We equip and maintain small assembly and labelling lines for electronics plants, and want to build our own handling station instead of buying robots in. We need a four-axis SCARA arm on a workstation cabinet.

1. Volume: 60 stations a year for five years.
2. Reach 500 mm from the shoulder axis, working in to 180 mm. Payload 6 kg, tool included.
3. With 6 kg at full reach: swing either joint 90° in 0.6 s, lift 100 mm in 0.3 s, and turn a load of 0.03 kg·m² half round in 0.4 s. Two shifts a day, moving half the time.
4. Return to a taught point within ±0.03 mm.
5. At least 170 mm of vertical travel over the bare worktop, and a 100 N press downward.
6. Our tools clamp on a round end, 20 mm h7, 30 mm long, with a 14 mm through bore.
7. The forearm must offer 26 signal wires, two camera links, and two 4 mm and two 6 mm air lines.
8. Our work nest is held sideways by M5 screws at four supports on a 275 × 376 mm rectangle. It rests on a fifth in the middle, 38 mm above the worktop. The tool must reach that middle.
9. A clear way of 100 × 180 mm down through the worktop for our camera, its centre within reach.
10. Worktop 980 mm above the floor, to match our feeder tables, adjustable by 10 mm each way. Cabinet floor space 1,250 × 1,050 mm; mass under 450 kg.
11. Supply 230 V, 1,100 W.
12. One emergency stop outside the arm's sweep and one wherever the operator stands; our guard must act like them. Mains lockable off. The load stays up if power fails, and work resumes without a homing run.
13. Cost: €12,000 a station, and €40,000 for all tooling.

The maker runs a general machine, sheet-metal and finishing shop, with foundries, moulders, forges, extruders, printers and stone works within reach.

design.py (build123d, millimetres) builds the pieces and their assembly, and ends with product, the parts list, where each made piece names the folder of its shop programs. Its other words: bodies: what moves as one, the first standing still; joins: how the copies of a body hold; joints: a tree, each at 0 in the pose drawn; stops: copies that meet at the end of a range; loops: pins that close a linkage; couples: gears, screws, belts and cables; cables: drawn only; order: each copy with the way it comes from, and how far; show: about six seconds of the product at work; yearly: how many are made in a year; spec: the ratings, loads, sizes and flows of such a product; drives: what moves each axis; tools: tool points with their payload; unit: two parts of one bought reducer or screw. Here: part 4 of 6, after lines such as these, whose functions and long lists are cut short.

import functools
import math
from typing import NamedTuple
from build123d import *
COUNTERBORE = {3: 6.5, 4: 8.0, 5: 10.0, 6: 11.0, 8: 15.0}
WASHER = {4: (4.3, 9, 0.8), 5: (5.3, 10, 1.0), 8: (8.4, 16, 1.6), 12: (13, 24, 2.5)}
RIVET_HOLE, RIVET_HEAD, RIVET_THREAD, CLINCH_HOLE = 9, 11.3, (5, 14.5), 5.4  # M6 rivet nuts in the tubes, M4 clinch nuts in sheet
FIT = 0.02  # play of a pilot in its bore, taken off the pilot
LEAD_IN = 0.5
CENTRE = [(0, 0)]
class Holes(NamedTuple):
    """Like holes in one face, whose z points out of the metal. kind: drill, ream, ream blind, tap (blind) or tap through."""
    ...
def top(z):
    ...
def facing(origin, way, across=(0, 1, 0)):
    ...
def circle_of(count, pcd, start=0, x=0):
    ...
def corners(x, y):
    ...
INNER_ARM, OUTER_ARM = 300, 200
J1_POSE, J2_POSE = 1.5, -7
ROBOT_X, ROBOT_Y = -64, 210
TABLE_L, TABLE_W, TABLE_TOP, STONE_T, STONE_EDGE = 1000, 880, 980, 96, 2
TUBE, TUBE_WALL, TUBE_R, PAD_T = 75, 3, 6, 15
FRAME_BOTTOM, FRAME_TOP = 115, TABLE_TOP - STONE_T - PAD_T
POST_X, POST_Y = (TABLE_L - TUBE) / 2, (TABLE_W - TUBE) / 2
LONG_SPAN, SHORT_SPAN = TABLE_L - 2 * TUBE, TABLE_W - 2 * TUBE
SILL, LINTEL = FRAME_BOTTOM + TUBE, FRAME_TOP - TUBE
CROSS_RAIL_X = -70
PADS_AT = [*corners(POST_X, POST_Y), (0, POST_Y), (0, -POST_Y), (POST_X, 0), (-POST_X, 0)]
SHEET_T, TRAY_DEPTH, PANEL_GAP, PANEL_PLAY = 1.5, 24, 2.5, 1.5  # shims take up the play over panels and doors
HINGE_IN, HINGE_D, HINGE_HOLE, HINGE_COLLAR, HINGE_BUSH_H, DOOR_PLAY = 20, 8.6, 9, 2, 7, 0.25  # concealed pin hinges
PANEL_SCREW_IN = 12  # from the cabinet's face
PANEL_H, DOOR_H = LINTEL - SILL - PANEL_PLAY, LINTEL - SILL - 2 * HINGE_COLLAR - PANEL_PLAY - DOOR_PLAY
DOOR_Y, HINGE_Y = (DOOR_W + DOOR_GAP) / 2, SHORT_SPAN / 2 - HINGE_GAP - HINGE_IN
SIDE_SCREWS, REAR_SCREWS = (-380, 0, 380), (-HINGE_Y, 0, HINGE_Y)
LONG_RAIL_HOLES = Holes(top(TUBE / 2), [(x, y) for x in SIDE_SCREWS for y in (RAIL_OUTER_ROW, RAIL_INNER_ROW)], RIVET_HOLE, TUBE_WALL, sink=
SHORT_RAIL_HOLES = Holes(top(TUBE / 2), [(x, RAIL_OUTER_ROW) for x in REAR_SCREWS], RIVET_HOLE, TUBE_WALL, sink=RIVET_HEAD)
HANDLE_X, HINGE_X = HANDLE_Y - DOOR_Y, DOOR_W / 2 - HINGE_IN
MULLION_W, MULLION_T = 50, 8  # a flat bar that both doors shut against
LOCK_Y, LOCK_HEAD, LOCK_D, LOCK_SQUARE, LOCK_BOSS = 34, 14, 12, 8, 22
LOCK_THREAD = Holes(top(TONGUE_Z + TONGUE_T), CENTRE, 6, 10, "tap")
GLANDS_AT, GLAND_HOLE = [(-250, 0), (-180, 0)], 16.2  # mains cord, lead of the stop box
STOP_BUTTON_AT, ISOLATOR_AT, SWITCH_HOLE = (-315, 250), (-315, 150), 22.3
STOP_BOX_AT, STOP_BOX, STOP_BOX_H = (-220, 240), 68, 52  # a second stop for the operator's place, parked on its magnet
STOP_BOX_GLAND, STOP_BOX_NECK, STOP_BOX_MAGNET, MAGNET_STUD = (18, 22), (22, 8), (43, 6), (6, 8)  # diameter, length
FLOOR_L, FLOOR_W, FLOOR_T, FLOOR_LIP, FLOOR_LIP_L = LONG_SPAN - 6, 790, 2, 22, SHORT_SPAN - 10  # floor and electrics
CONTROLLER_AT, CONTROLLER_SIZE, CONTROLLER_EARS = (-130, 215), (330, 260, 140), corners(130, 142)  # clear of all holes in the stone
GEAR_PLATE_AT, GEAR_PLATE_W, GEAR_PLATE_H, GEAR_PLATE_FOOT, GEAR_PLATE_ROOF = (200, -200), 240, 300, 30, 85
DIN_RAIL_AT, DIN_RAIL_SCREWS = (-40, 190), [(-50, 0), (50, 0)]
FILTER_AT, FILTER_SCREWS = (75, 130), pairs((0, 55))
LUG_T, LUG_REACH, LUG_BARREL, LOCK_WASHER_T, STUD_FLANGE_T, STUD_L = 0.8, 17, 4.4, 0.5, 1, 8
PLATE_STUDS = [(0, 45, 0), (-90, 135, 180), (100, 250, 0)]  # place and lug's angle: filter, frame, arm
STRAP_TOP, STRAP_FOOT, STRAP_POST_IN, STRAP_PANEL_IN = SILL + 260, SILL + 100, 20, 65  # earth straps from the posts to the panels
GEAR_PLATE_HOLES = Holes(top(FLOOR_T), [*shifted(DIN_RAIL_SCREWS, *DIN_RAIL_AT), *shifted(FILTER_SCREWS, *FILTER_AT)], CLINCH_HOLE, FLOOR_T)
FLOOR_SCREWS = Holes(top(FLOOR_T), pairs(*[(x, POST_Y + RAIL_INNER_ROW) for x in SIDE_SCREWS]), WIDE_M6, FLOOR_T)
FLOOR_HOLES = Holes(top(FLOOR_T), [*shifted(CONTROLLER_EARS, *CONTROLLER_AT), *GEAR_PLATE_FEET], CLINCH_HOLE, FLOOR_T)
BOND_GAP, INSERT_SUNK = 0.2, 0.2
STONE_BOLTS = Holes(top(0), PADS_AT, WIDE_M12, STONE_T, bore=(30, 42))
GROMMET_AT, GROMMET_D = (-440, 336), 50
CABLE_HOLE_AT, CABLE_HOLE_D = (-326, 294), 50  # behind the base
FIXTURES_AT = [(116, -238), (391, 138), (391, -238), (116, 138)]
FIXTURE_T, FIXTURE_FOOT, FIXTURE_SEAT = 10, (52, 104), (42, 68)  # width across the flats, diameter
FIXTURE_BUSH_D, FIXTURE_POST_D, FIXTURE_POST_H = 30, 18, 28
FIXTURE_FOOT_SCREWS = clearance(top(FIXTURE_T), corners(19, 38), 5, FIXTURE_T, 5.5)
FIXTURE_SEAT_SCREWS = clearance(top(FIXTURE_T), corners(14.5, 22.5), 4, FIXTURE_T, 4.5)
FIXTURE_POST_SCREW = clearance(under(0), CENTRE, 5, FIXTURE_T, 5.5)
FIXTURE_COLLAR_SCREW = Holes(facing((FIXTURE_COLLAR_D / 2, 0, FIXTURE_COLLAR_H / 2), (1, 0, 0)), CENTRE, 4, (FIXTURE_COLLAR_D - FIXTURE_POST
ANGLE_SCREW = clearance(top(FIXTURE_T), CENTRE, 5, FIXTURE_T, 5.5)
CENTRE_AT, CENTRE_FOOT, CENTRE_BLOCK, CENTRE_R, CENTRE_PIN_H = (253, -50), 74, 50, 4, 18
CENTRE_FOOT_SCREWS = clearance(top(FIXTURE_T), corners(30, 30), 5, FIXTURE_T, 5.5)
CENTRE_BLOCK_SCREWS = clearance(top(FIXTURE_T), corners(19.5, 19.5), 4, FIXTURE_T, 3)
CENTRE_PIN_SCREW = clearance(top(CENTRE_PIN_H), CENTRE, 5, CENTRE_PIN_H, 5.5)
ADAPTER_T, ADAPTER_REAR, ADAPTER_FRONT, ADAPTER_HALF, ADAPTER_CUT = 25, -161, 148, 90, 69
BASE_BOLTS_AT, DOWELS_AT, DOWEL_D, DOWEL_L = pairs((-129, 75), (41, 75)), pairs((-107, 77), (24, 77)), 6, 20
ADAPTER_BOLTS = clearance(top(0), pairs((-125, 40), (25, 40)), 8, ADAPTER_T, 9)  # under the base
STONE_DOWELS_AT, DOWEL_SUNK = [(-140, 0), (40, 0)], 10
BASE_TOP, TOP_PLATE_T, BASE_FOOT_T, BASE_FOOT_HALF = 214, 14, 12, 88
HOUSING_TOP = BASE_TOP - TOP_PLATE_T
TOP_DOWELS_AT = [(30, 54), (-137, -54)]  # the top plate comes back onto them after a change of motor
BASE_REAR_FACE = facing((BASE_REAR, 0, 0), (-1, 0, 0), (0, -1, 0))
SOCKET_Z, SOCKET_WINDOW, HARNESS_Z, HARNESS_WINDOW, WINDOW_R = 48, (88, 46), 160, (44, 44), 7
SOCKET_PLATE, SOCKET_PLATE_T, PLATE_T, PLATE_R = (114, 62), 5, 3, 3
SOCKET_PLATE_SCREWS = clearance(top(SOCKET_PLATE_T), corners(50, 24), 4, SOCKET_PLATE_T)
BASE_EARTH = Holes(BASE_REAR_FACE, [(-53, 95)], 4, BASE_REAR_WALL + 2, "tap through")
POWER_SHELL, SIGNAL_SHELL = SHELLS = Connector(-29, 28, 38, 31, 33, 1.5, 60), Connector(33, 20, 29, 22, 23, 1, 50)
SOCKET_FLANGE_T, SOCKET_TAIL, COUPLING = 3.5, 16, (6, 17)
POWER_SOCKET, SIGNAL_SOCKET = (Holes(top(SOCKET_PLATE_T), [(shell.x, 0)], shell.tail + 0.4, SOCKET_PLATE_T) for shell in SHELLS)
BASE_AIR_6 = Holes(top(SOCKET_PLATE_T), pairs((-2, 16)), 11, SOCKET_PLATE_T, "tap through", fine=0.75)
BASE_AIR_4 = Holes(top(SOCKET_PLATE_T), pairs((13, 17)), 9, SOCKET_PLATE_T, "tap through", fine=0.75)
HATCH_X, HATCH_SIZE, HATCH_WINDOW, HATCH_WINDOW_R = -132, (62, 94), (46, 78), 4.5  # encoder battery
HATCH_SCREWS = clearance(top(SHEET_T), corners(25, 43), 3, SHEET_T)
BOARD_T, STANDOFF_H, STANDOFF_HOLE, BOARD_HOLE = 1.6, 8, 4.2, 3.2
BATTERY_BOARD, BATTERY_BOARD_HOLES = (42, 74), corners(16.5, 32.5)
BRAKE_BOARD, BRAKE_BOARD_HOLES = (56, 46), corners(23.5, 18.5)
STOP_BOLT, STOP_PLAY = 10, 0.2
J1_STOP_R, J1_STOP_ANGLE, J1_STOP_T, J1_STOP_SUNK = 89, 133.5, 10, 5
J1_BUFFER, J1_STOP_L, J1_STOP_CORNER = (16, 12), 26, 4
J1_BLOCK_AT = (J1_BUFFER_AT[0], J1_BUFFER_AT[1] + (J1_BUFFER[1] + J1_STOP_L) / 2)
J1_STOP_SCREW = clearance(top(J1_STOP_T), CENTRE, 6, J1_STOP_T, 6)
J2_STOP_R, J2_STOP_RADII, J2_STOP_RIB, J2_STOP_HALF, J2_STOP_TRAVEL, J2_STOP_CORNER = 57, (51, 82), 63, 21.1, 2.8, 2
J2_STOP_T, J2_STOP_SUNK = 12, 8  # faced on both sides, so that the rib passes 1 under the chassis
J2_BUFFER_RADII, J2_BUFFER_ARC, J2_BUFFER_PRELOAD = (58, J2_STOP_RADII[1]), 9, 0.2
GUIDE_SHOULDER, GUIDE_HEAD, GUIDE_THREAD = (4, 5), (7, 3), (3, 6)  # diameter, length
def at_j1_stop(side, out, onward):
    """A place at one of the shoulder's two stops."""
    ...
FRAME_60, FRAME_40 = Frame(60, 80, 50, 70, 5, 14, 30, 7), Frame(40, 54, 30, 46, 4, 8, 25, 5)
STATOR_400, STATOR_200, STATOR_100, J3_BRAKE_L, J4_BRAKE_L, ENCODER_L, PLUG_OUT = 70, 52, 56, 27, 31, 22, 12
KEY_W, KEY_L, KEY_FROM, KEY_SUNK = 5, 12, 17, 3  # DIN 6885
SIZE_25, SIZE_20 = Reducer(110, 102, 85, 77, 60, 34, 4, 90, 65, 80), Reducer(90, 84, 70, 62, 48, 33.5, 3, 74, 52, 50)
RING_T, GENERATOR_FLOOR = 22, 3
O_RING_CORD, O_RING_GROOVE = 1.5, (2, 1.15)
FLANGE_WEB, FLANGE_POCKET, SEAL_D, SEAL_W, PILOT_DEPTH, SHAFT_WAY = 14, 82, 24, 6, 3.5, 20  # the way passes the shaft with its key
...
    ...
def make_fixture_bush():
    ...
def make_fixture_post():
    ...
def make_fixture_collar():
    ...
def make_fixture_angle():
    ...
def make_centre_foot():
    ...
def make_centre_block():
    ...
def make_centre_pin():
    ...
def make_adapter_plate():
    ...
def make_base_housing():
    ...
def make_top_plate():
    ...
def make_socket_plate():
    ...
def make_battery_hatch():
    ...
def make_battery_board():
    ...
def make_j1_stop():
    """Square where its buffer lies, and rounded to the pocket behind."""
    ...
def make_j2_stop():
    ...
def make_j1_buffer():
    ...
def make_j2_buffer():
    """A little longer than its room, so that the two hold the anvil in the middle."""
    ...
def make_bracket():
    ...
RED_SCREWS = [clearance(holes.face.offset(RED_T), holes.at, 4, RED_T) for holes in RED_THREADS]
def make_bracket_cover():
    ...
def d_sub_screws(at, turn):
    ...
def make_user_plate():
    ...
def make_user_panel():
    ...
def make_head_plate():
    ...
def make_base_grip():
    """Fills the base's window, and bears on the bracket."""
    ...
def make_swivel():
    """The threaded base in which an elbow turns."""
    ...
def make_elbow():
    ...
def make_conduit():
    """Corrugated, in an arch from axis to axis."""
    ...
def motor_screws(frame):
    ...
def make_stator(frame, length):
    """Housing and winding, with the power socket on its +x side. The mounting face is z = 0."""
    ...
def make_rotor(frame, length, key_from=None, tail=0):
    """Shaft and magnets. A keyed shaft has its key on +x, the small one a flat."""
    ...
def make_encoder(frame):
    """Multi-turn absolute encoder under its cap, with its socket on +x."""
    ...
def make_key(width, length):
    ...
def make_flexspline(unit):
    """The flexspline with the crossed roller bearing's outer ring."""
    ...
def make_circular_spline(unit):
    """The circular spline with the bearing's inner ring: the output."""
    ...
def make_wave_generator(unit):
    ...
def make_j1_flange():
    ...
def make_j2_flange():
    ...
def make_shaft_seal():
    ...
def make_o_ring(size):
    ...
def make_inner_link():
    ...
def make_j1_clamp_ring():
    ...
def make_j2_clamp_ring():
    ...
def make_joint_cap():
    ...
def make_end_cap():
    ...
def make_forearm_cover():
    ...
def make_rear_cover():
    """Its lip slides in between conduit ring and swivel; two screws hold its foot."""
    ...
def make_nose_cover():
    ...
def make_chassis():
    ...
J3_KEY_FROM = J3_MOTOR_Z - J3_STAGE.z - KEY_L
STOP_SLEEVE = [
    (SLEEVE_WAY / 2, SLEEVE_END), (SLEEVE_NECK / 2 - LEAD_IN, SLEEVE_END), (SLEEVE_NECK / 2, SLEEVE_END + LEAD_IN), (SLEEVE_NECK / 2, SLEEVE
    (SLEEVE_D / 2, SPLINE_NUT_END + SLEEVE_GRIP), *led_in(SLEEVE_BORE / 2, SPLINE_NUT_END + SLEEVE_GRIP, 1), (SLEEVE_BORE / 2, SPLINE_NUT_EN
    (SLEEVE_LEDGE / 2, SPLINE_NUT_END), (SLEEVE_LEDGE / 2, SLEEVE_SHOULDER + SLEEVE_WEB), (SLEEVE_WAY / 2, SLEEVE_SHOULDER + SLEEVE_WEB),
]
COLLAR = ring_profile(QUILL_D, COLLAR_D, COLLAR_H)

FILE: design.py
def make_harness_leg():
    with BuildPart() as leg:
        block(-LEG_W / 2, LEG_W / 2, 2 * LEG_T, LEG_H - 2 * LEG_T, 0, LEG_T)
        flange((0, 2 * LEG_T), (0, -1), LEG_W, LEG_FOOT, LEG_T, down=True)
        flange((0, LEG_H - 2 * LEG_T), (0, 1), LEG_W, LEG_HEAD, LEG_T)
        drill(LEG_FOOT_SCREWS, LEG_HEAD_HOLES, LEG_STANDOFFS)
    return leg.part


# ---------------------------------------------------------------- quill

SPLINE_GROOVES, SPLINE_BALL = circle_of(3, QUILL_D + 2, 90), 4
SPLINE_NUT_THREADS = Holes(top(SPLINE_NUT_TOP), SPLINE_PULLEY_SCREWS.at, 4, 8, "tap")
SCREW_NUT_THREADS = Holes(top(SCREW_NUT_TOP), SCREW_PULLEY_SCREWS.at, 4, 8, "tap")


def make_quill():
    """Hardened ball screw spline shaft. Its end takes the tool: 20 h7, with a flat and a cone seat."""
    r, start = QUILL_D / 2, LOWER_COLLAR_Z + 4
    with BuildPart() as turn:
        with BuildLine():
            path = Helix(LEAD, LEAD, r + 1)
        with BuildSketch(Plane.XZ):
            with Locations((r + 1, 0)):
                Circle(2)
        sweep(path=path, is_frenet=True)
    with BuildPart() as quill:
        turned([(x, QUILL_TIP + z) for x, z in ring_profile(QUILL_BORE, QUILL_D - FIT, QUILL_TOP - QUILL_TIP)])
        add([turn.part.moved(Pos(0, 0, z)) for z in range(start, QUILL_TOP - COLLAR_H - LEAD + 6, LEAD)], mode=Mode.SUBTRACT)
        disc(SPLINE_BALL + 0.3, QUILL_TIP, QUILL_TOP, SPLINE_GROOVES, Mode.SUBTRACT)
        block(r - 1, r + 1, -r, r, QUILL_TIP + 10, QUILL_TIP + 20, mode=Mode.SUBTRACT)
        add(cutter([(0, 0.5), (2, 0.5), (0, -1.5)]).moved(facing((-r, 0, QUILL_TIP + 15), (-1, 0, 0)).location), mode=Mode.SUBTRACT)
    return quill.part


def nut_race(z, grow=0):
    """The outside of a nut, from below, where the balls of its support bearing run."""
    r = NUT_D / 2 - FIT / 2 + grow
    return [(r, z - 2 - grow), (r + 2, z), (r, z + 2 + grow)]


def make_nut_bearing():
    """The outer ring of a nut's support bearing. Its flange bears on z = 0."""
    r, body = NUT_D / 2 + 0.04, (NUT_BODY - FIT) / 2
    ring = [(r, -NUT_BEARING_L), (body - LEAD_IN, -NUT_BEARING_L), (body, LEAD_IN - NUT_BEARING_L), (body, 0), (NUT_FLANGE / 2, 0), (NUT_FLANGE / 2, NUT_FLANGE_T), (r, NUT_FLANGE_T), *nut_race(-NUT_RACE, 0.05)[::-1]]
    return solid_of(ring, NUT_FLANGE_SCREWS)


def make_spline_nut():
    r, outside, low = QUILL_D / 2 + 0.03, (NUT_D - FIT) / 2, SPLINE_NUT_END
    seat = (SPLINE_SEAT - FIT) / 2
    with BuildPart() as nut:
        turned([(r, low), (outside, low), *nut_race(NUT_SEAT_Z - NUT_RACE), (outside, SPLINE_NUT_TOP - 5), (seat, SPLINE_NUT_TOP - 5), (seat, SPLINE_NUT_TOP), (r, SPLINE_NUT_TOP)])
        disc(SPLINE_BALL + 0.24, low + 4, SPLINE_NUT_TOP - 12, SPLINE_GROOVES)
        drill(SPLINE_NUT_THREADS)
    return nut.part


def make_screw_nut():
    r, outside, low = QUILL_D / 2 + 0.03, (NUT_D - FIT) / 2, SCREW_NUT_TOP - SCREW_NUT_L
    return solid_of([(r, low), (outside, low), *nut_race(NUT_CARRIER_TOP - NUT_RACE), (outside, SCREW_NUT_TOP), (r, SCREW_NUT_TOP)], SCREW_NUT_THREADS)


def make_stop_sleeve():
    return solid_of(STOP_SLEEVE)


def make_stop_collar():
    with BuildPart() as collar:
        turned(COLLAR)
        block(0, COLLAR_D, -COLLAR_SLIT / 2, COLLAR_SLIT / 2, 0, COLLAR_H, mode=Mode.SUBTRACT)
        extrude(slots(2 * COUNTERBORE[4], COUNTERBORE[4], COLLAR_SCREW.face, [(COUNTERBORE[4] / 2, 0)]), COLLAR_D, mode=Mode.SUBTRACT)
        drill(COLLAR_SCREW, COLLAR_THREAD)
    return collar.part


# ---------------------------------------------------------------- standard parts

# Head diameter, head height and key size
HEADS = {
    "ISO4762": {3: (5.5, 3, 2.5), 4: (7, 4, 3), 5: (8.5, 5, 4), 6: (10, 6, 5), 8: (13, 8, 6), 10: (16, 10, 8), 12: (18, 12, 10)},
    "ISO7380": {3: (5.7, 1.65, 2), 4: (7.6, 2.2, 2.5), 6: (10.5, 3.3, 4)},
    "ISO10642": {3: (6.72, 1.86, 2), 4: (8.96, 2.48, 2.5)},
    "ISO4026": {3: (3, 0, 1.5), 4: (4, 0, 2)},
}


def hexagon(across, hole=0, plane=Plane.XY):
    with BuildSketch(plane) as section:
        RegularPolygon(across / 2, 6, major_radius=False)
        if hole:
            Circle(hole / 2, mode=Mode.SUBTRACT)
    return section.sketch


@functools.cache
def make_screw(name):
    standard, size = name.split(" M")
    d, length = map(int, size.split("x"))
    (head, height, key), r, tip = HEADS[standard][d], d / 2, 0.12 * d
    crown = {
        "ISO4762": [(r, 0), (head / 2, 0), (head / 2, 0.9 * height), (0.45 * head, height), (0, height)],
        "ISO7380": [(r, 0), (head / 2, 0), (head / 2, 0.15 * height), (0.42 * head, 0.55 * height), (0.24 * head, height), (0, height)],
        "ISO10642": [(r, -height), (head / 2, 0), (0, 0)],
        "ISO4026": [(r, 0), (0, 0)],
    }[standard]
    with BuildPart() as screw:
        turned([(0, -length), (r - tip, -length), (r, tip - length), *crown])
        extrude(hexagon(key, plane=top(crown[-1][1])), -0.5 * d, mode=Mode.SUBTRACT)
    return screw.part


def make_shoulder_screw():
    """Its shoulder bears on z = 0."""
    (d, length), (head, height) = GUIDE_SHOULDER, GUIDE_HEAD
    with BuildPart() as screw:
        disc(GUIDE_THREAD[0], -GUIDE_THREAD[1], 0)
        disc(d, 0, length)
        disc(head, length, length + height)
        extrude(hexagon(2, plane=top(length + height)), -2, mode=Mode.SUBTRACT)
    return screw.part


def make_ring(inside, outside, low, high):
    """A washer, bearing ring, insert or standoff."""
    return solid_of([(inside / 2, low), (outside / 2, low), (outside / 2, high), (inside / 2, high)])


def make_inner_ring(bearing):
    bore_d, outside, width = bearing
    return make_ring(bore_d, bore_d + 0.3 * (outside - bore_d), 0, width)


def make_outer_ring(bearing, flanged=False):
    """With its balls and its two sunk shields."""
    bore_d, outside, width = bearing
    r, (flange_d, t) = outside / 2, BEARING_FLANGE
    shield, land = (bore_d / 2 + share * (r - bore_d / 2) + 0.05 for share in (0.3, 0.7))
    rim = [(r, width - t), (flange_d / 2, width - t), (flange_d / 2, width)] if flanged else [(r, width)]
    return solid_of([(shield, 0.4), (land, 0.4), (land, 0), (r, 0), *rim, (land, width), (land, width - 0.4), (shield, width - 0.4)])


def make_grease_plug():
    r, (head, height) = PLUG_THREAD / 2, PLUG_HEAD
    with BuildPart() as plug:
        turned([(0, -PLUG_L), (r - 1, -PLUG_L), (r, 1 - PLUG_L), (r, 0), (head / 2, 0), (head / 2, height), (0, height)])
        extrude(hexagon(6, plane=top(height)), -7, mode=Mode.SUBTRACT)
    return plug.part


def make_washer(m):
    inside, outside, thick = WASHER[m]
    return make_ring(inside, outside, 0, thick)


def make_nut(d, across, height):
    with BuildPart() as nut:
        extrude(hexagon(across, d), height)
    return nut.part


def make_rivet_nut():
    """Countersunk, M6, as it is set in the tube's wall."""
    r, head, (start, end) = RIVET_HOLE / 2, RIVET_HEAD / 2, RIVET_THREAD
    bulge = [(r, -TUBE_WALL), (head, -TUBE_WALL), (head, -TUBE_WALL - 1.5), (r, -TUBE_WALL - 1.5)]
    return solid_of([(3.3, 0), (head, 0), (r, r - head), *bulge, (r, -end), (3, -end), (3, -start), (3.3, -start)])


def make_clinch_nut():
    return solid_of([(2, -0.9), (CLINCH_HOLE / 2, -0.9), (CLINCH_HOLE / 2, 0), (3.95, 0), (3.95, 2), (2, 2)])


def make_dowel():
    r = DOWEL_D / 2
    return solid_of([(0, 0), (r - 0.6, 0), (r, 0.6), (r, DOWEL_L - 0.6), (r - 0.6, DOWEL_L), (0, DOWEL_L)])


def pillar_thread(m, height):
    return Holes(top(height), CENTRE, m, 12, "tap")


def make_pillar(m, height, stud):
    """A hexagon standoff, male below and female above."""
    with BuildPart() as pillar:
        extrude(hexagon(m + 3), height)
        disc(m, -stud, 0)
        drill(pillar_thread(m, height))
    return pillar.part


def make_fitting(thread, head, height, mouth, tail=9):
    """A panel socket, air fitting or button that screws in from outside, up to z = 0."""
    r, collar = thread / 2, (head - 3) / 2
    return solid_of([(0, -tail), (r, -tail), (r, 0), (head / 2, 0), (head / 2, 0.4 * height), (collar, 0.5 * height), (collar, height - 1.5), (collar + 1, height - 1.5), (collar + 1, height), (mouth / 2, height), (mouth / 2, height - 2), (0, height - 2)])


def make_air_fitting(tube):
    """A bulkhead union, open from end to end."""
    with BuildPart() as fitting:
        add(make_fitting(tube + 5, tube + 7, tube + 6, tube))
        disc(tube - 1, -10, tube + 6, mode=Mode.SUBTRACT)
    return fitting.part


def make_arm_socket(shell):
    with BuildPart() as socket:
        extrude(rectangle((shell.flange, shell.flange), radius=PLATE_R), SOCKET_FLANGE_T)
        disc(shell.tail, -SOCKET_TAIL, 0)
        disc(shell.coupling, SOCKET_FLANGE_T, COUPLING[1])
        drill(shell.flange_screws)
    return socket.part


def make_arm_plug(shell):
    r, length, (start, end) = shell.coupling / 2, shell.plug_length, COUPLING
    return solid_of([(r, start), (r + 2, start), (r + 2, end + 8), (r, end + 10), (r, length - 6), (r - 4.5, length), (0, length), (0, end), (r, end)])


def make_d_sub():
    """26 poles, shell size A."""
    with BuildPart() as socket:
        add(plate((39.2, 12.5), 1, 1, Holes(top(1), d_sub_screws((0, 0), 0).at, 3.1, 1)))
        extrude(sketch([(-12.3, 4), (-11, -4), (11, -4), (12.3, 4)], top(1), 2), 6)
        extrude(rectangle(D_SUB_BODY, radius=2.5), -9)
    return socket.part


def make_screw_lock():
    """Holds a D-sub to its plate, and takes the plug's jackscrew."""
    (across, height), (d, _, depth) = SCREW_LOCK, JACKSCREW
    with BuildPart() as lock:
        extrude(hexagon(across), height)
        disc(3, -SCREW_LOCK_STUD, 0)
        disc(d, height - depth, height, mode=Mode.SUBTRACT)
    return lock.part


def make_lamp_base():
    return solid_of([(0, -LAMP_TAIL), (10, -LAMP_TAIL), (10, 0), (19, 0), (19, 6), (18, 7), (0, 7)])


def make_lamp_dome():
    with BuildPart() as dome:
        for d, low, high, edge in LAMP_TIERS:
            disc(d, low, high)
            fillet(dome.edges().sort_by(Axis.Z)[-1], edge)
    return dome.part


# ---------------------------------------------------------------- where everything sits

FLIP = Rot(180, 0, 0)
STONE = Pos(0, 0, TABLE_TOP)
ROBOT = Pos(ROBOT_X, ROBOT_Y, TABLE_TOP + ADAPTER_T)
LINK = ROBOT * Rot(0, 0, J1_POSE)
FOREARM = LINK * Pos(INNER_ARM, 0, FOREARM_Z) * Rot(0, 0, J2_POSE)
QUILL = FOREARM * Pos(OUTER_ARM, 0)
PINION_AXIS = FOREARM * Pos(PINION_X, 0)

LONG_RAILS = [Pos(0, side * POST_Y, z) * Rot(0, 0, turn) * Rot(0, over, 0) for z, over in ((SILL - TUBE / 2, 0), (LINTEL + TUBE / 2, 180)) for side, turn in ((1, 0), (-1, 180))]
SHORT_RAILS = [Pos(side * POST_X, 0, z) * Rot(0, 0, -90 * side) * Rot(0, over, 0) for z, over in ((SILL - TUBE / 2, 0), (LINTEL + TUBE / 2, 180)) for side in (1, -1)]
SIDE_PANELS = [facing((0, side * TABLE_W / 2, SILL + PANEL_H / 2), (0, -side, 0), (side, 0, 0)).location for side in (1, -1)]
REAR_PANEL = facing((-TABLE_L / 2, 0, SILL + PANEL_H / 2), (1, 0, 0)).location
DOORS = [facing((TABLE_L / 2, side * DOOR_Y, SILL + HINGE_COLLAR + DOOR_H / 2), (-1, 0, 0), (0, side, 0)).location for side in (1, -1)]
HINGES = [Pos(TABLE_L / 2 - PANEL_SCREW_IN, side * HINGE_Y, z) * Rot(turn, 0, 0) for side in (1, -1) for z, turn in ((SILL, 0), (LINTEL - PANEL_PLAY, 180))]
LATCHES = [door * Pos(HANDLE_X, side * LOCK_Y) * Rot(0, 0, 180) for door, side in zip(DOORS, (1, -1))]
FLOOR = Pos(0, 0, SILL)
CONTROLLER = Pos(*CONTROLLER_AT, SILL + FLOOR_T)
GEAR_PLATE = facing((*GEAR_PLATE_AT, SILL + FLOOR_T), (1, 0, 0)).location
DIN_RAIL, FILTER = GEAR_PLATE * Pos(*DIN_RAIL_AT, FLOOR_T), GEAR_PLATE * Pos(*FILTER_AT, FLOOR_T)
GLANDS = [REAR_PANEL * Pos(*place) * FLIP for place in GLANDS_AT]
STOP_BUTTON, ISOLATOR = (REAR_PANEL * Pos(*place) * FLIP for place in (STOP_BUTTON_AT, ISOLATOR_AT))
PARKED_BOX = REAR_PANEL * Pos(*STOP_BOX_AT, -STOP_BOX_MAGNET[1]) * Rot(0, 180, 0)
FIXTURES = [STONE * Pos(x, y) * Rot(0, 0, 180 * (x < CENTRE_AT[0])) for x, y in FIXTURES_AT]
SEATS = [at * Pos(0, 0, FIXTURE_T) for at in FIXTURES]
FIXTURE_COLLARS = [at * Pos(0, 0, FIXTURE_T) * Rot(0, 0, 180) for at in SEATS[:3]]
ANGLES = [at * Pos(0, 0, FIXTURE_POST_H) for at in SEATS]
CENTRE_FIXTURE = [STONE * Pos(*CENTRE_AT, k * FIXTURE_T) for k in range(3)]

DOWEL_BUSHES = DOWEL_BUSH_SEATS.seats(STONE, -INSERT_SUNK)
SOCKETS = ROBOT * BASE_REAR_FACE.location * Pos(0, SOCKET_Z)
USER = ROBOT * USER_PLATE_FACE.location
PANEL = FOREARM * PANEL_FACE.location
HATCH = ROBOT * Pos(HATCH_X, 0, BASE_TOP)
BATTERY_STANDOFFS = HATCH * Pos(0, 0, SHEET_T) * FLIP
HEAD = ROBOT * Pos(0, 0, BRACKET_TOP)
ARCH = LINK * Pos(0, 0, CONDUIT_Z)
J1_DRIVE, J2_DRIVE = ROBOT * Pos(0, 0, J1_FLANGE_Z), FOREARM * Pos(0, 0, J2_FLANGE_Z) * FLIP
J1_MOTOR, J2_MOTOR = (drive * Pos(0, 0, -FLANGE_WEB) * Rot(0, 0, 180) for drive in (J1_DRIVE, J2_DRIVE))
J3_PLATE_AT, J4_PLATE_AT = FOREARM * Pos(J3_MOTOR_X, 0, DECK + J3_PILLAR), FOREARM * Pos(J4_MOTOR_X, 0, DECK + J4_PILLAR)
J3_AXIS, J4_AXIS = FOREARM * Pos(J3_MOTOR_X, 0) * Rot(0, 0, 90), FOREARM * Pos(J4_MOTOR_X, 0) * Rot(0, 0, -90)
J3_MOTOR, J4_MOTOR = J3_AXIS * Pos(0, 0, J3_MOTOR_Z) * FLIP, J4_AXIS * Pos(0, 0, J4_MOTOR_Z) * FLIP
SPLINE_RING, SCREW_RING = QUILL * Pos(0, 0, NUT_SEAT_Z), QUILL * Pos(0, 0, NUT_CARRIER_TOP)
COLLARS = [QUILL * Pos(0, 0, z) * Rot(0, 0, 200) * Pos(0, 0, COLLAR_H) * FLIP for z in (LOWER_COLLAR_Z, QUILL_TOP - COLLAR_H)]
LEGS = [FOREARM * facing((0, side * (LEG_Y + LEG_T), LEG_BOTTOM), (0, -side, 0), (side, 0, 0)).location for side in (1, -1)]
BRAKE_BOARD_AT = LEGS[0] * Pos(0, LEG_BOARD_Z - LEG_BOTTOM, STANDOFF_H)
RING = FOREARM * Pos(0, 0, LEG_TOP)
HARNESS_CLAMPS = [ROBOT * Pos(*BRACKET_CLAMP), FOREARM * Pos(0, 0, SADDLE_Z)]

COVER_BOSSES = [FOREARM * Pos(x, y, DECK + COVER_DRAW + COVER_PILLAR) * FLIP * Rot(0, 0, 30) for x, y in COVER_PILLARS_AT]
CAPS = [LINK * Pos(CAP_J1_X, 0, LINK_TOP), LINK * Pos(CAP_J2_X, 0, LINK_BOTTOM) * FLIP]
END_CAPS = [LINK * end.location for end in LINK_ENDS]
J1_STOPS = [ROBOT * Pos(0, 0, BASE_TOP - J1_STOP_SUNK) * at_j1_stop(side, *J1_BLOCK_AT) * Rot(0, 0, turn) for side, turn in ((1, 0), (-1, 180))]
J2_STOP_AT = LINK * Pos(INNER_ARM, 0, LINK_TOP - J2_STOP_SUNK)
D_SUBS = [USER * Pos(0, 0, PLATE_T), PANEL * Pos(*PANEL_D_SUB_AT, PLATE_T) * Rot(0, 0, 90)]
ARM_SOCKETS = [*POWER_SOCKET.seats(SOCKETS), *SIGNAL_SOCKET.seats(SOCKETS)]


def spread(frame, points, z=0):
    return [frame * Pos(x, y, z) for x, y in points]


def seated(holes, *frames, lift=0):
    """The seats of one or several sets of holes, on each of the frames."""
    return [seat for frame in frames for each in ([holes] if isinstance(holes, Holes) else holes) for seat in each.seats(frame, lift)]


def raised(places, by):
    return [at * Pos(0, 0, by) for at in places]


def key_seat(motor, start):
    return motor * Pos(FRAME_60.shaft / 2 - KEY_SUNK, 0, start + KEY_L / 2)


def behind(holder, holes, frame):
    """Clinch nuts on the far side of a sheet, each with the copy that holds it."""
    return [(holder, seat * Pos(0, 0, -holes.depth) * FLIP) for seat in holes.seats(frame)]


def post_stud(x, y, z=STRAP_TOP, sideways=False):
    """An earth stud on the post at the corner (x, y), whose lug hangs down."""
    place = (x * (LONG_SPAN / 2 + STRAP_POST_IN * (not sideways)), y * (SHORT_SPAN / 2 + STRAP_POST_IN * sideways), z)
    return f"Post-{corners(1, 1).index((x, y)) + 1}", facing(place, (-x, 0, 0) if sideways else (0, -y, 0), (0, 0, -1)).location


def strap_studs(panel, x, y, sideways=False):
    """The studs of an earth strap: on that post, and inside the panel or door beside it."""
    place = (x * (LONG_SPAN / 2 - STRAP_PANEL_IN), y * (TABLE_W / 2 - SHEET_T)) if sideways else (x * (TABLE_L / 2 - SHEET_T), y * (SHORT_SPAN / 2 - STRAP_PANEL_IN))
    return [post_stud(x, y, sideways=sideways), (panel, facing((*place, STRAP_FOOT), (0, -y, 0) if sideways else (-x, 0, 0), (0, 0, 1)).location)]


# Each with the copy that holds it
RIVET_NUTS = [
    *[(f"Long rail-{k + 1}", seat) for k in range(4) for seat in LONG_RAIL_HOLES.seats(LONG_RAILS[k])[:: 1 + k // 2]],
    *[(f"Short rail-{k + 1}", SHORT_RAIL_HOLES.seats(SHORT_RAILS[k])[n]) for k, used in enumerate(((0, 2), (0, 1, 2), (0, 2), (0, 1, 2))) for n in used],
]
CLINCH_NUTS = [
    *behind("Floor-1", FLOOR_HOLES, FLOOR), *behind("Electrical plate-1", GEAR_PLATE_HOLES, GEAR_PLATE),
    behind("Harness leg-1", LEG_HEAD_HOLES, LEGS[0])[1], behind("Harness leg-2", LEG_HEAD_HOLES, LEGS[1])[0],
]
EARTH_STUDS = [
    post_stud(-1, -1, STRAP_TOP + 130), *[("Electrical plate-1", GEAR_PLATE * Pos(x, y, FLOOR_T) * Rot(0, 0, turn)) for x, y, turn in PLATE_STUDS], post_stud(-1, -1, STRAP_TOP + 90, True),
    *strap_studs("Door-1", 1, 1), *strap_studs("Door-2", 1, -1), *strap_studs("Side panel-1", -1, 1, True), *strap_studs("Side panel-2", -1, -1, True), *strap_studs("Rear panel-1", -1, -1),
]
EARTH_POINTS = [BASE_EARTH.seats(ROBOT)[0] * Rot(0, 0, 200), CHASSIS_EARTH.seats(FOREARM)[0] * Rot(0, 0, -35)]
STUD_LUGS, ARM_LUGS = raised([place for _, place in EARTH_STUDS], STUD_FLANGE_T), raised(EARTH_POINTS, LOCK_WASHER_T)
PANEL_SEATS = [*seated(tray_screws(PANEL_H, SIDE_SCREWS), *SIDE_PANELS), *seated(tray_screws(PANEL_H, REAR_SCREWS), REAR_PANEL)]


PLACES = {
    "Post": spread(Pos(0, 0, FRAME_BOTTOM), corners(POST_X, POST_Y)),
    "Long rail": LONG_RAILS,
    "Short rail": [*SHORT_RAILS, Pos(CROSS_RAIL_X, 0, LINTEL + TUBE / 2) * Rot(0, 0, 90) * Rot(0, 180, 0)],
    "Mullion": [Pos(TABLE_L / 2 - TRAY_DEPTH - MULLION_T / 2, 0, SILL)],
    "Stone pad": spread(Pos(0, 0, FRAME_TOP), PADS_AT),
    "Foot plate": spread(Pos(0, 0, FRAME_BOTTOM - PAD_T), corners(POST_X, POST_Y)),
    "Levelling foot": [Pos(x, y) * Rot(0, 0, turn) for (x, y), turn in zip(corners(POST_X, POST_Y), (180, -65, 0, 45))],
    "Foot pad": spread(Pos(0, 0), corners(POST_X, POST_Y)),
    "Foot nut": spread(Pos(0, 0, FRAME_BOTTOM - PAD_T - 18), corners(POST_X, POST_Y)),
    "Rivet nut": [place for _, place in RIVET_NUTS],
    "Clinch nut": [place for _, place in CLINCH_NUTS],
    "Floor": [FLOOR],
    "Controller": [CONTROLLER],
    "Electrical plate": [GEAR_PLATE],
    "DIN rail": [DIN_RAIL],
    "Breaker": [DIN_RAIL],
    "Mains filter": [FILTER],
    "Filter terminal": [FILTER, FILTER * Rot(0, 0, 180)],
    "Earth lock washer": EARTH_POINTS,
    "Earth stud": [place for _, place in EARTH_STUDS],
    "Earth lug": [*STUD_LUGS, *ARM_LUGS],
    "Earth nut": raised(STUD_LUGS, LUG_T),
    "Side panel": SIDE_PANELS,
    "Rear panel": [REAR_PANEL],
    "Panel shim": raised([seat for seat in PANEL_SEATS if seat.position.Z > SILL + PANEL_H / 2], -SHEET_T - PANEL_PLAY),
    "Gland": GLANDS,
    "Gland nut": spread(REAR_PANEL, GLANDS_AT, SHEET_T),
    "Stop button": [STOP_BUTTON],
    "Stop button nut": [REAR_PANEL * Pos(*STOP_BUTTON_AT, SHEET_T)],
    "Stop box magnet": [PARKED_BOX],
    "Stop box": [PARKED_BOX],
    "Stop box button": raised([PARKED_BOX], STOP_BOX_H),
    "Isolator": [ISOLATOR],
    "Isolator handle": [ISOLATOR],
    "Door": DOORS,
    "Handle": [door * Pos(HANDLE_X, 0) * Rot(0, 0, turn) for door, turn in zip(DOORS, (0, 180))],
    "Hinge bush": HINGES,
    "Hinge shim": raised(HINGES[1::2], -PANEL_PLAY),
    "Latch barrel": LATCHES,
    "Latch tongue": LATCHES,
    "Granite": [STONE],
    "Stone plug": [STONE * Pos(*GROMMET_AT)],
    "Cable grommet": [STONE * Pos(*CABLE_HOLE_AT)],
    "Stone washer": seated(STONE_BOLTS, STONE),
    "Small insert": seated(SMALL_INSERT_SEATS, STONE, lift=-INSERT_SUNK),
    "Large insert": seated(LARGE_INSERT_SEATS, STONE, lift=-INSERT_SUNK),
    "Lifting insert": seated(LIFT_INSERT_SEATS, STONE, lift=-INSERT_SUNK),
    "Dowel bush": DOWEL_BUSHES,
    "Fixture foot": FIXTURES,
    "Fixture seat": SEATS,
    "Fixture bush": SEATS,
    "Fixture post": SEATS,
    "Fixture collar": FIXTURE_COLLARS[:2],
    "Black fixture collar": FIXTURE_COLLARS[2:],
    "Fixture angle": ANGLES,
    "Centre foot": CENTRE_FIXTURE[:1],
    "Centre block": CENTRE_FIXTURE[1:2],
    "Centre pin": CENTRE_FIXTURE[2:],
    "Adapter plate": [ROBOT],
    "Dowel": [*raised(DOWEL_BUSHES, -DOWEL_SUNK), *spread(ROBOT, DOWELS_AT[::2], 8 - DOWEL_L), *spread(ROBOT, TOP_DOWELS_AT, HOUSING_TOP - DOWEL_SUNK)],
    "Base housing": [ROBOT],
    "Base washer": spread(ROBOT, BASE_BOLTS_AT, BASE_FOOT_T),
    "Top plate": [ROBOT],
    "Socket plate": [SOCKETS],
    "Power socket": ARM_SOCKETS[:1],
    "Power plug": ARM_SOCKETS[:1],
    "Signal socket": ARM_SOCKETS[1:],
    "Signal plug": ARM_SOCKETS[1:],
    "Battery hatch": [HATCH],
    "Battery standoff": spread(BATTERY_STANDOFFS, BATTERY_BOARD_HOLES),
    "Battery board": [BATTERY_STANDOFFS * Pos(0, 0, STANDOFF_H)],
    "J1 stop": J1_STOPS,
    "J2 stop": [J2_STOP_AT],
    "J1 buffer": [stop * Pos(0, -(J1_STOP_L + J1_BUFFER[1]) / 2) for stop in J1_STOPS],
    "J2 buffer": [J2_STOP_AT * Rot(0, 0, side * (J2_STOP_HALF + J2_BUFFER_ARC / 2 + J2_BUFFER_PRELOAD)) for side in (-1, 1)],
    "J2 stop screw": seated(J2_STOP_THREADS, LINK),
    "Base grip": [ROBOT * BASE_REAR_FACE.location * Pos(0, HARNESS_Z, -GRIP_T) * Rot(0, 0, -90)],
    "Bracket": [ROBOT],
    "Bracket cover": [ROBOT],
    "User plate": [USER],
    "Head plate": [HEAD],
    "Swivel": [ROBOT * Pos(0, 0, CONDUIT_Z), FOREARM * Pos(0, 0, SHOULDER_Z)],
    "Elbow": [ARCH, ARCH * Pos(INNER_ARM, 0) * Rot(0, 0, 180)],
    "Conduit": [ARCH],
    "J1 flange": [J1_DRIVE],
    "J2 flange": [J2_DRIVE],
    "Shaft seal": raised([J1_DRIVE, J2_DRIVE], PILOT_DEPTH - FLANGE_WEB),
    "Motor key": [key_seat(J1_MOTOR, KEY_FROM), key_seat(J2_MOTOR, KEY_FROM), key_seat(J3_MOTOR, J3_KEY_FROM)],
    "Generator washer": raised([J1_MOTOR, J2_MOTOR], FRAME_60.shaft_length + GENERATOR_FLOOR),
    "J1 motor": [J1_MOTOR],
    "J1 rotor": [J1_MOTOR],
    "J1 encoder": raised([J1_MOTOR], -STATOR_400),
    "J1 flexspline": [J1_DRIVE],
    "J1 circular spline": [LINK * Pos(0, 0, J1_FLANGE_Z)],
    "J1 wave generator": raised([J1_MOTOR], FLANGE_WEB),
    "J1 flange O-ring": raised([J1_DRIVE], -O_RING_GROOVE[1] / 2),
    "J1 link O-ring": raised([LINK], J1_SEAT + O_RING_GROOVE[1] / 2),
    "J2 motor": [J2_MOTOR],
    "J2 rotor": [J2_MOTOR],
    "J2 encoder": raised([J2_MOTOR], -STATOR_400),
    "J2 flexspline": [J2_DRIVE],
    "J2 circular spline": [LINK * Pos(INNER_ARM, 0, J2_SEAT + SIZE_20.length) * FLIP],
    "J2 wave generator": raised([J2_MOTOR], FLANGE_WEB),
    "J2 flange O-ring": raised([J2_DRIVE], -O_RING_GROOVE[1] / 2),
    "J2 link O-ring": [LINK * Pos(INNER_ARM, 0, J2_SEAT - O_RING_GROOVE[1] / 2)],
    "Inner link": [LINK],
    "J1 clamp ring": [LINK * Pos(0, 0, LINK_TOP)],
    "J2 clamp ring": [LINK * Pos(INNER_ARM, 0, LINK_BOTTOM) * FLIP],
    "Grease plug": seated(GREASE_HOLES, LINK),
    "Joint cap": CAPS,
    "End cap": END_CAPS,
    "Chassis": [FOREARM],
    "Forearm cover": [FOREARM],
    "Rear cover": [FOREARM],
    "Nose cover": [FOREARM],
    "Cover insert": COVER_BOSSES,
    "Cover pillar": COVER_BOSSES,
    "Panel insert": spread(PANEL, PANEL_SCREWS.at),
    "User panel": [PANEL],
    "D-sub": D_SUBS,
    "Screw lock": seated(d_sub_screws((0, 0), 0), *D_SUBS, lift=1 - PLATE_T),
    "Camera socket": [*seated(USER_CAMERAS, USER), *seated(PANEL_CAMERAS, PANEL)],
    "Air fitting 4": [*seated(BASE_AIR_4, SOCKETS), *seated(PANEL_AIR_4, PANEL)],
    "Air fitting 6": [*seated(BASE_AIR_6, SOCKETS), *seated(PANEL_AIR_6, PANEL)],
    "Brake button": seated(PANEL_BUTTON, PANEL),
    "Lamp base": seated(PANEL_LAMP, PANEL),
    "Lamp dome": seated(PANEL_LAMP, PANEL),
    "Harness leg": LEGS,
    "Brake board standoff": spread(BRAKE_BOARD_AT, BRAKE_BOARD_HOLES, -STANDOFF_H),
    "Brake board": [BRAKE_BOARD_AT],
    "Conduit ring": [RING],
    "Harness saddle": HARNESS_CLAMPS[1:],
    "Harness grip": HARNESS_CLAMPS,
    "Harness cap": HARNESS_CLAMPS,
    "J3 pillar": spread(J3_PLATE_AT, J3_PILLARS_AT, -J3_PILLAR),
    "J3 motor plate": [J3_PLATE_AT],
    "J3 plate washer": spread(J3_PLATE_AT, J3_PILLARS_AT, J3_PLATE_T),
    "J3 motor": [J3_MOTOR],
    "J3 rotor": [J3_MOTOR],
    "J3 brake": raised([J3_MOTOR], -STATOR_200),
    "J3 encoder": raised([J3_MOTOR], -STATOR_200 - J3_BRAKE_L),
    "J3 motor pulley": [J3_AXIS],
    "J3 belt": [FOREARM],
    "Screw pulley": [QUILL],
    "J4 pillar": spread(J4_PLATE_AT, J4_PILLARS_AT, -J4_PILLAR),
    "J4 motor plate": [J4_PLATE_AT],
    "J4 plate washer": spread(J4_PLATE_AT, J4_PILLARS_AT, J4_PLATE_T),
    "J4 motor": [J4_MOTOR],
    "J4 motor washer": seated(motor_screws(FRAME_40), J4_MOTOR),
    "J4 rotor": [J4_MOTOR],
    "J4 brake": raised([J4_MOTOR], -STATOR_100),
    "J4 encoder": raised([J4_MOTOR], -STATOR_100 - J4_BRAKE_L),
    "J4 motor pulley": [J4_AXIS],
    "J4 first belt": [FOREARM],
    "J4 wheel": [PINION_AXIS],
    "Pinion shaft": [PINION_AXIS],
    "Wheel key": [PINION_AXIS * Pos(WHEEL_BORE / 2 - WHEEL_KEY_SUNK, 0, WHEEL_KEY_Z)],
    "Wheel washer": raised([PINION_AXIS], J4_FIRST.high),
    "Bearing carrier": [PINION_AXIS],
    "Carrier washer": spread(PINION_AXIS, CARRIER_SCREWS_AT, DECK + CARRIER_EAR_T),
    "Upper inner ring": raised([PINION_AXIS], CARRIER_CEILING),
    "Upper outer ring": raised([PINION_AXIS], CARRIER_CEILING),
    "Lower inner ring": raised([PINION_AXIS], CARRIER_BOTTOM),
    "Lower outer ring": raised([PINION_AXIS], CARRIER_BOTTOM),
    "Retainer washer": seated(RETAINER_THREADS, PINION_AXIS),
    "J4 second belt": [FOREARM],
    "Spline pulley": [QUILL],
    "Spline nut": [QUILL],
    "Spline nut bearing": [SPLINE_RING],
    "Nut carrier": [QUILL],
    "Screw nut": [QUILL],
    "Screw nut bearing": [SCREW_RING],
    "Quill": [QUILL],
    "Stop sleeve": [QUILL],
    "Stop collar": COLLARS,
}

SCREWS = {
    "Floor screw": ("ISO7380 M6x16", seated(FLOOR_SCREWS, FLOOR)),
    "Controller screw": ("ISO4762 M4x8", spread(CONTROLLER, CONTROLLER_EARS, 2)),
    "Electrical plate screw": ("ISO4762 M4x8", seated(GEAR_PLATE_FOOT_SCREWS, GEAR_PLATE)),
    "Switchgear screw": ("ISO7380 M4x6", [*spread(DIN_RAIL, DIN_RAIL_SCREWS, 1), *spread(FILTER, FILTER_SCREWS, 1)]),
    "Earth screw": ("ISO4762 M4x10", raised(ARM_LUGS, LUG_T)),
    "Panel screw": ("ISO7380 M6x16", PANEL_SEATS),
    "Hinge screw": ("ISO7380 M6x20", raised(HINGES, HINGE_BUSH_H)),
    "Latch screw": ("ISO7380 M6x8", seated(LOCK_THREAD, *LATCHES)),
    "Stone bolt": ("ISO4762 M12x70", raised(PLACES["Stone washer"], WASHER[12][2])),
    "Fixture foot screw": ("ISO4762 M5x16", [*seated(FIXTURE_FOOT_SCREWS, *FIXTURES), *seated(CENTRE_FOOT_SCREWS, CENTRE_FIXTURE[0])]),
    "Fixture seat screw": ("ISO4762 M4x12", seated(FIXTURE_SEAT_SCREWS, *SEATS)),
    "Fixture post screw": ("ISO4762 M5x12", seated(FIXTURE_POST_SCREW, *FIXTURES)),
    "Fixture set screw": ("ISO4026 M4x12", seated(FIXTURE_COLLAR_SCREW, *FIXTURE_COLLARS)),
    "Fixture angle screw": ("ISO4762 M5x12", seated(ANGLE_SCREW, *ANGLES)),
    "Centre block screw": ("ISO4762 M4x16", seated(CENTRE_BLOCK_SCREWS, CENTRE_FIXTURE[1])),
    "Centre pin screw": ("ISO4762 M5x20", seated(CENTRE_PIN_SCREW, CENTRE_FIXTURE[2])),
    "Adapter bolt": ("ISO4762 M8x30", seated(ADAPTER_BOLTS, ROBOT)),
    "Base bolt": ("ISO4762 M8x35", raised(PLACES["Base washer"], WASHER[8][2])),
    "Top plate screw": ("ISO4762 M6x16", seated(TOP_PLATE_SCREWS, ROBOT)),
    "Socket plate screw": ("ISO7380 M4x12", seated(SOCKET_PLATE_SCREWS, SOCKETS)),
    "Socket flange screw": ("ISO7380 M3x8", [seat for shell, at in zip(SHELLS, ARM_SOCKETS) for seat in shell.flange_screws.seats(at)]),
    "Hatch screw": ("ISO7380 M3x8", seated(HATCH_SCREWS, HATCH)),
    "Battery board screw": ("ISO7380 M3x6", spread(PLACES["Battery board"][0], BATTERY_BOARD_HOLES, BOARD_T)),
    "J1 stop screw": ("ISO4762 M6x12", seated(J1_STOP_SCREW, *J1_STOPS)),
    "J1 stop bolt": (f"ISO4762 M{STOP_BOLT}x16", seated(J1_STOP_BOLT, LINK)),
    "J2 stop bolt": (f"ISO4762 M{STOP_BOLT}x14", seated(J2_STOP_BOLT, FOREARM)),
    "Bracket screw": ("ISO4762 M5x55", seated(BRACKET_SCREWS, ROBOT)),
    "Bracket cover screw": ("ISO7380 M4x8", seated(RED_SCREWS, ROBOT)),
    "User plate screw": ("ISO7380 M4x10", seated(USER_PLATE_SCREWS, USER)),
    "Head plate screw": ("ISO4762 M4x12", seated(HEAD_SCREWS, HEAD)),
    "J1 flange screw": ("ISO4762 M4x20", seated(J1_FLANGE_SCREWS, ROBOT)),
    "J1 motor screw": ("ISO4762 M5x14", seated(motor_screws(FRAME_60), J1_MOTOR)),
    "J1 ring screw": ("ISO4762 M4x30", seated(SIZE_25.ring_screws, J1_DRIVE)),
    "J1 output screw": ("ISO4762 M4x20", seated(J1_OUTPUT_SCREWS, LINK, lift=CLAMP_RING_T)),
    "Generator screw": ("ISO4762 M5x14", raised(PLACES["Generator washer"], WASHER[5][2])),
    "J2 flange screw": ("ISO4762 M5x16", [J2_DRIVE * Pos(x, y, J2_FLANGE_Z - LEG_BOTTOM) * FLIP for x, y in J2_RIM_AT if abs(y) < LEG_Y]),
    "J2 motor screw": ("ISO4762 M5x14", seated(motor_screws(FRAME_60), J2_MOTOR)),
    "J2 ring screw": ("ISO4762 M3x30", seated(SIZE_20.ring_screws, J2_DRIVE)),
    "J2 output screw": ("ISO4762 M3x20", seated(J2_OUTPUT_SCREWS, LINK, lift=CLAMP_RING_T)),
    "Joint cap screw": ("ISO4762 M3x10", seated(CAP_SCREWS, *CAPS)),
    "End cap screw": ("ISO4762 M3x10", seated(END_CAP_SCREWS, *END_CAPS)),

    "Cover screw": ("ISO4762 M4x25", seated(COVER_SCREWS, FOREARM)),
    "Skirt screw": ("ISO7380 M4x10", seated(SKIRT_SCREWS, FOREARM)),
    "Nose cover screw": ("ISO7380 M3x8", seated(NOSE_SCREWS, FOREARM)),
    "User panel screw": ("ISO7380 M3x6", seated(PANEL_SCREWS, PANEL)),
    "Rear cover screw": ("ISO7380 M4x12", seated(REAR_COVER_SCREWS, FOREARM)),
    "Leg screw": ("ISO4762 M5x16", seated(LEG_FOOT_SCREWS, *LEGS)),
    "Brake board screw": ("ISO7380 M3x6", spread(BRAKE_BOARD_AT, BRAKE_BOARD_HOLES, BOARD_T)),
    "Conduit ring screw": ("ISO4762 M4x10", seated(CONDUIT_RING_SCREWS, RING)[2:]),
    "Saddle screw": ("ISO4762 M4x14", seated(CONDUIT_RING_SCREWS, RING)[:2]),
    "Harness cap screw": ("ISO4762 M3x16", seated(CLAMP_SCREWS, *HARNESS_CLAMPS)),
    "J3 plate screw": ("ISO4762 M5x14", raised(PLACES["J3 plate washer"], WASHER[5][2])),
    "J3 motor screw": ("ISO4762 M5x12", seated(motor_screws(FRAME_60), J3_MOTOR)),
    "J3 set screw": ("ISO4026 M4x10", seated(J3_SET_SCREW, J3_AXIS, lift=10 - J3_SET_SCREW.depth)),
    "J4 plate screw": ("ISO4762 M4x12", raised(PLACES["J4 plate washer"], WASHER[4][2])),
    "J4 motor screw": ("ISO4762 M4x10", raised(PLACES["J4 motor washer"], SPRING_WASHER_T)),
    "J4 set screw": ("ISO4026 M3x5", seated(J4_SET_SCREW, J4_AXIS, lift=-SHAFT_FLAT)),
    "Wheel screw": ("ISO7380 M4x12", raised(PLACES["Wheel washer"], WHEEL_WASHER_T)),
    "Carrier screw": ("ISO4762 M4x16", raised(PLACES["Carrier washer"], WASHER[4][2])),
    "Retainer screw": ("ISO7380 M3x8", raised(PLACES["Retainer washer"], RETAINER[2])),
    "Spline flange screw": ("ISO7380 M4x12", seated(NUT_FLANGE_SCREWS, SPLINE_RING)),
    "Spline pulley screw": ("ISO7380 M4x10", seated(SPLINE_PULLEY_SCREWS, QUILL)),
    "Nut carrier screw": ("ISO4762 M4x20", seated(NUT_CARRIER_SCREWS, QUILL)),
    "Nut flange screw": ("ISO4762 M4x16", seated(NUT_FLANGE_SCREWS, SCREW_RING)),
    "Screw pulley screw": ("ISO10642 M4x10", seated(SCREW_PULLEY_SCREWS, QUILL)),
    "Collar screw": ("ISO4762 M4x14", seated(COLLAR_SCREW, *COLLARS)),
}
PLACES.update({name: places for name, (_, places) in SCREWS.items()})


def placed(name, piece):
    return [at * piece for at in PLACES[name]]


def screws(name):
    return placed(name, make_screw(SCREWS[name][0]))


if __name__ == "__main__":
    assembly = Compound(children=[
        *placed("Post", make_post()),  # Post
        *placed("Long rail", make_long_rail()),  # Long rail
        *placed("Short rail", make_short_rail()),  # Short rail
        *placed("Mullion", make_mullion()),  # Mullion
        *placed("Stone pad", make_stone_pad()),  # Stone pad
        *placed("Foot plate", make_foot_plate()),  # Foot plate
        *placed("Levelling foot", make_levelling_foot()),  # Levelling foot
        *placed("Foot pad", make_foot_pad()),  # Foot pad
        *placed("Foot nut", make_nut(20, 30, 18)),  # Foot nut
        *placed("Rivet nut", make_rivet_nut()),  # Rivet nut
        *placed("Clinch nut", make_clinch_nut()),  # Clinch nut
        *placed("Floor", make_floor()),  # Floor
        *placed("Controller", make_controller()),  # Controller
        *placed("Electrical plate", make_electrical_plate()),  # Electrical plate
        *placed("DIN rail", make_din_rail()),  # DIN rail
        *placed("Breaker", make_breaker()),  # Breaker
        *placed("Mains filter", make_mains_filter()),  # Mains filter
        *placed("Filter terminal", make_filter_terminal()),  # Filter terminal
        *placed("Earth lock washer", make_ring(WASHER[4][0], 8, 0, LOCK_WASHER_T)),  # Earth lock washer
        *placed("Earth stud", make_earth_stud()),  # Earth stud
        *placed("Earth lug", make_earth_lug()),  # Earth lug
        *placed("Earth nut", make_nut(4, 7, 5)),  # Earth nut
        *placed("Side panel", make_side_panel()),  # Side panel
        *placed("Rear panel", make_rear_panel()),  # Rear panel
        *placed("Panel shim", make_ring(6, 12, 0, PANEL_PLAY)),  # Panel shim
        *placed("Gland", make_gland()),  # Gland
        *placed("Gland nut", make_nut(16, 22, 5)),  # Gland nut
        *placed("Stop button", make_stop_button()),  # Stop button
        *placed("Stop button nut", make_nut(22, 27, 5)),  # Stop button nut
        *placed("Stop box magnet", make_stop_box_magnet()),  # Stop box magnet
        *placed("Stop box", make_stop_box()),  # Stop box
        *placed("Stop box button", make_stop_box_button()),  # Stop box button
        *placed("Isolator", make_isolator()),  # Isolator
        *placed("Isolator handle", make_isolator_handle()),  # Isolator handle
        *placed("Door", make_door()),  # Door
        *placed("Handle", make_handle()),  # Handle
        *placed("Hinge bush", make_hinge_bush()),  # Hinge bush
        *placed("Hinge shim", make_ring(6, 12, 0, PANEL_PLAY)),  # Hinge shim
        *placed("Latch barrel", make_latch_barrel()),  # Latch barrel
        *placed("Latch tongue", make_latch_tongue()),  # Latch tongue
        *placed("Granite", make_granite()),  # Granite
        *placed("Stone plug", make_stone_plug()),  # Stone plug
        *placed("Cable grommet", make_cable_grommet()),  # Cable grommet
        *placed("Stone washer", make_washer(12)),  # Stone washer
        *placed("Small insert", make_small_insert()),  # Small insert
        *placed("Large insert", make_large_insert()),  # Large insert
        *placed("Lifting insert", make_lifting_insert()),  # Lifting insert
        *placed("Dowel bush", make_dowel_bush()),  # Dowel bush
        *placed("Fixture foot", make_fixture_foot()),  # Fixture foot
        *placed("Fixture seat", make_fixture_seat()),  # Fixture seat
        *placed("Fixture bush", make_fixture_bush()),  # Fixture bush
        *placed("Fixture post", make_fixture_post()),  # Fixture post
        *placed("Fixture collar", make_fixture_collar()),  # Fixture collar
        *placed("Black fixture collar", make_fixture_collar()),  # Black fixture collar
        *placed("Fixture angle", make_fixture_angle()),  # Fixture angle
        *placed("Centre foot", make_centre_foot()),  # Centre foot
        *placed("Centre block", make_centre_block()),  # Centre block
        *placed("Centre pin", make_centre_pin()),  # Centre pin
        *placed("Adapter plate", make_adapter_plate()),  # Adapter plate
        *placed("Dowel", make_dowel()),  # Dowel
        *placed("Base housing", make_base_housing()),  # Base housing
        *placed("Base washer", make_washer(8)),  # Base washer
        *placed("Top plate", make_top_plate()),  # Top plate
        *placed("Socket plate", make_socket_plate()),  # Socket plate
        *placed("Power socket", make_arm_socket(POWER_SHELL)),  # Power socket
        *placed("Power plug", make_arm_plug(POWER_SHELL)),  # Power plug
        *placed("Signal socket", make_arm_socket(SIGNAL_SHELL)),  # Signal socket
        *placed("Signal plug", make_arm_plug(SIGNAL_SHELL)),  # Signal plug
        *placed("Battery hatch", make_battery_hatch()),  # Battery hatch
        *placed("Battery standoff", make_ring(3, STANDOFF_HOLE, 0, STANDOFF_H)),  # Battery standoff
        *placed("Battery board", make_battery_board()),  # Battery board
        *placed("J1 stop", make_j1_stop()),  # J1 stop
        *placed("J2 stop", make_j2_stop()),  # J2 stop
        *placed("J1 buffer", make_j1_buffer()),  # J1 buffer
        *placed("J2 buffer", make_j2_buffer()),  # J2 buffer
        *placed("J2 stop screw", make_shoulder_screw()),  # J2 stop screw
        *placed("Base grip", make_base_grip()),  # Base grip
        *placed("Bracket", make_bracket()),  # Bracket
        *placed("Bracket cover", make_bracket_cover()),  # Bracket cover
        *placed("User plate", make_user_plate()),  # User plate
        *placed("Head plate", make_head_plate()),  # Head plate
        *placed("Swivel", make_swivel()),  # Swivel
        *placed("Elbow", make_elbow()),  # Elbow
        *placed("Conduit", make_conduit()),  # Conduit
        *placed("J1 flange", make_j1_flange()),  # J1 flange
        *placed("J2 flange", make_j2_flange()),  # J2 flange
        *placed("Shaft seal", make_shaft_seal()),  # Shaft seal
        *placed("Motor key", make_key(KEY_W, KEY_L)),  # Motor key
        *placed("Generator washer", make_washer(5)),  # Generator washer
        *placed("J1 motor", make_stator(FRAME_60, STATOR_400)),  # J1 motor
        *placed("J1 rotor", make_rotor(FRAME_60, STATOR_400, KEY_FROM)),  # J1 rotor
        *placed("J1 encoder", make_encoder(FRAME_60)),  # J1 encoder
        *placed("J1 flexspline", make_flexspline(SIZE_25)),  # J1 flexspline
        *placed("J1 circular spline", make_circular_spline(SIZE_25)),  # J1 circular spline
        *placed("J1 wave generator", make_wave_generator(SIZE_25)),  # J1 wave generator
        *placed("J1 flange O-ring", make_o_ring(SIZE_25.flange_o_ring)),  # J1 flange O-ring
        *placed("J1 link O-ring", make_o_ring(SIZE_25.link_o_ring)),  # J1 link O-ring
        *placed("J2 motor", make_stator(FRAME_60, STATOR_400)),  # J2 motor
        *placed("J2 rotor", make_rotor(FRAME_60, STATOR_400, KEY_FROM)),  # J2 rotor
        *placed("J2 encoder", make_encoder(FRAME_60)),  # J2 encoder
        *placed("J2 flexspline", make_flexspline(SIZE_20)),  # J2 flexspline
        *placed("J2 circular spline", make_circular_spline(SIZE_20)),  # J2 circular spline
        *placed("J2 wave generator", make_wave_generator(SIZE_20)),  # J2 wave generator
        *placed("J2 flange O-ring", make_o_ring(SIZE_20.flange_o_ring)),  # J2 flange O-ring
        *placed("J2 link O-ring", make_o_ring(SIZE_20.link_o_ring)),  # J2 link O-ring
        *placed("Inner link", make_inner_link()),  # Inner link
        *placed("J1 clamp ring", make_j1_clamp_ring()),  # J1 clamp ring
        *placed("J2 clamp ring", make_j2_clamp_ring()),  # J2 clamp ring
        *placed("Grease plug", make_grease_plug()),  # Grease plug
        *placed("Joint cap", make_joint_cap()),  # Joint cap
        *placed("End cap", make_end_cap()),  # End cap
        *placed("Chassis", make_chassis()),  # Chassis
        *placed("Forearm cover", make_forearm_cover()),  # Forearm cover
        *placed("Rear cover", make_rear_cover()),  # Rear cover
        *placed("Nose cover", make_nose_cover()),  # Nose cover
        *placed("Cover insert", make_ring(4, INSERT_M4[0], -INSERT_M4[1], 0)),  # Cover insert
        *placed("Cover pillar", make_pillar(4, COVER_PILLAR, INSERT_M4[1])),  # Cover pillar
        *placed("Panel insert", make_ring(3, INSERT_M3[0], -INSERT_M3[1], 0)),  # Panel insert
        *placed("User panel", make_user_panel()),  # User panel
        *placed("D-sub", make_d_sub()),  # D-sub
        *placed("Screw lock", make_screw_lock()),  # Screw lock
        *placed("Camera socket", make_fitting(12, 16, 11, 8)),  # Camera socket
        *placed("Air fitting 4", make_air_fitting(4)),  # Air fitting 4
        *placed("Air fitting 6", make_air_fitting(6)),  # Air fitting 6
        *placed("Brake button", make_fitting(12, 15, 7, 8)),  # Brake button
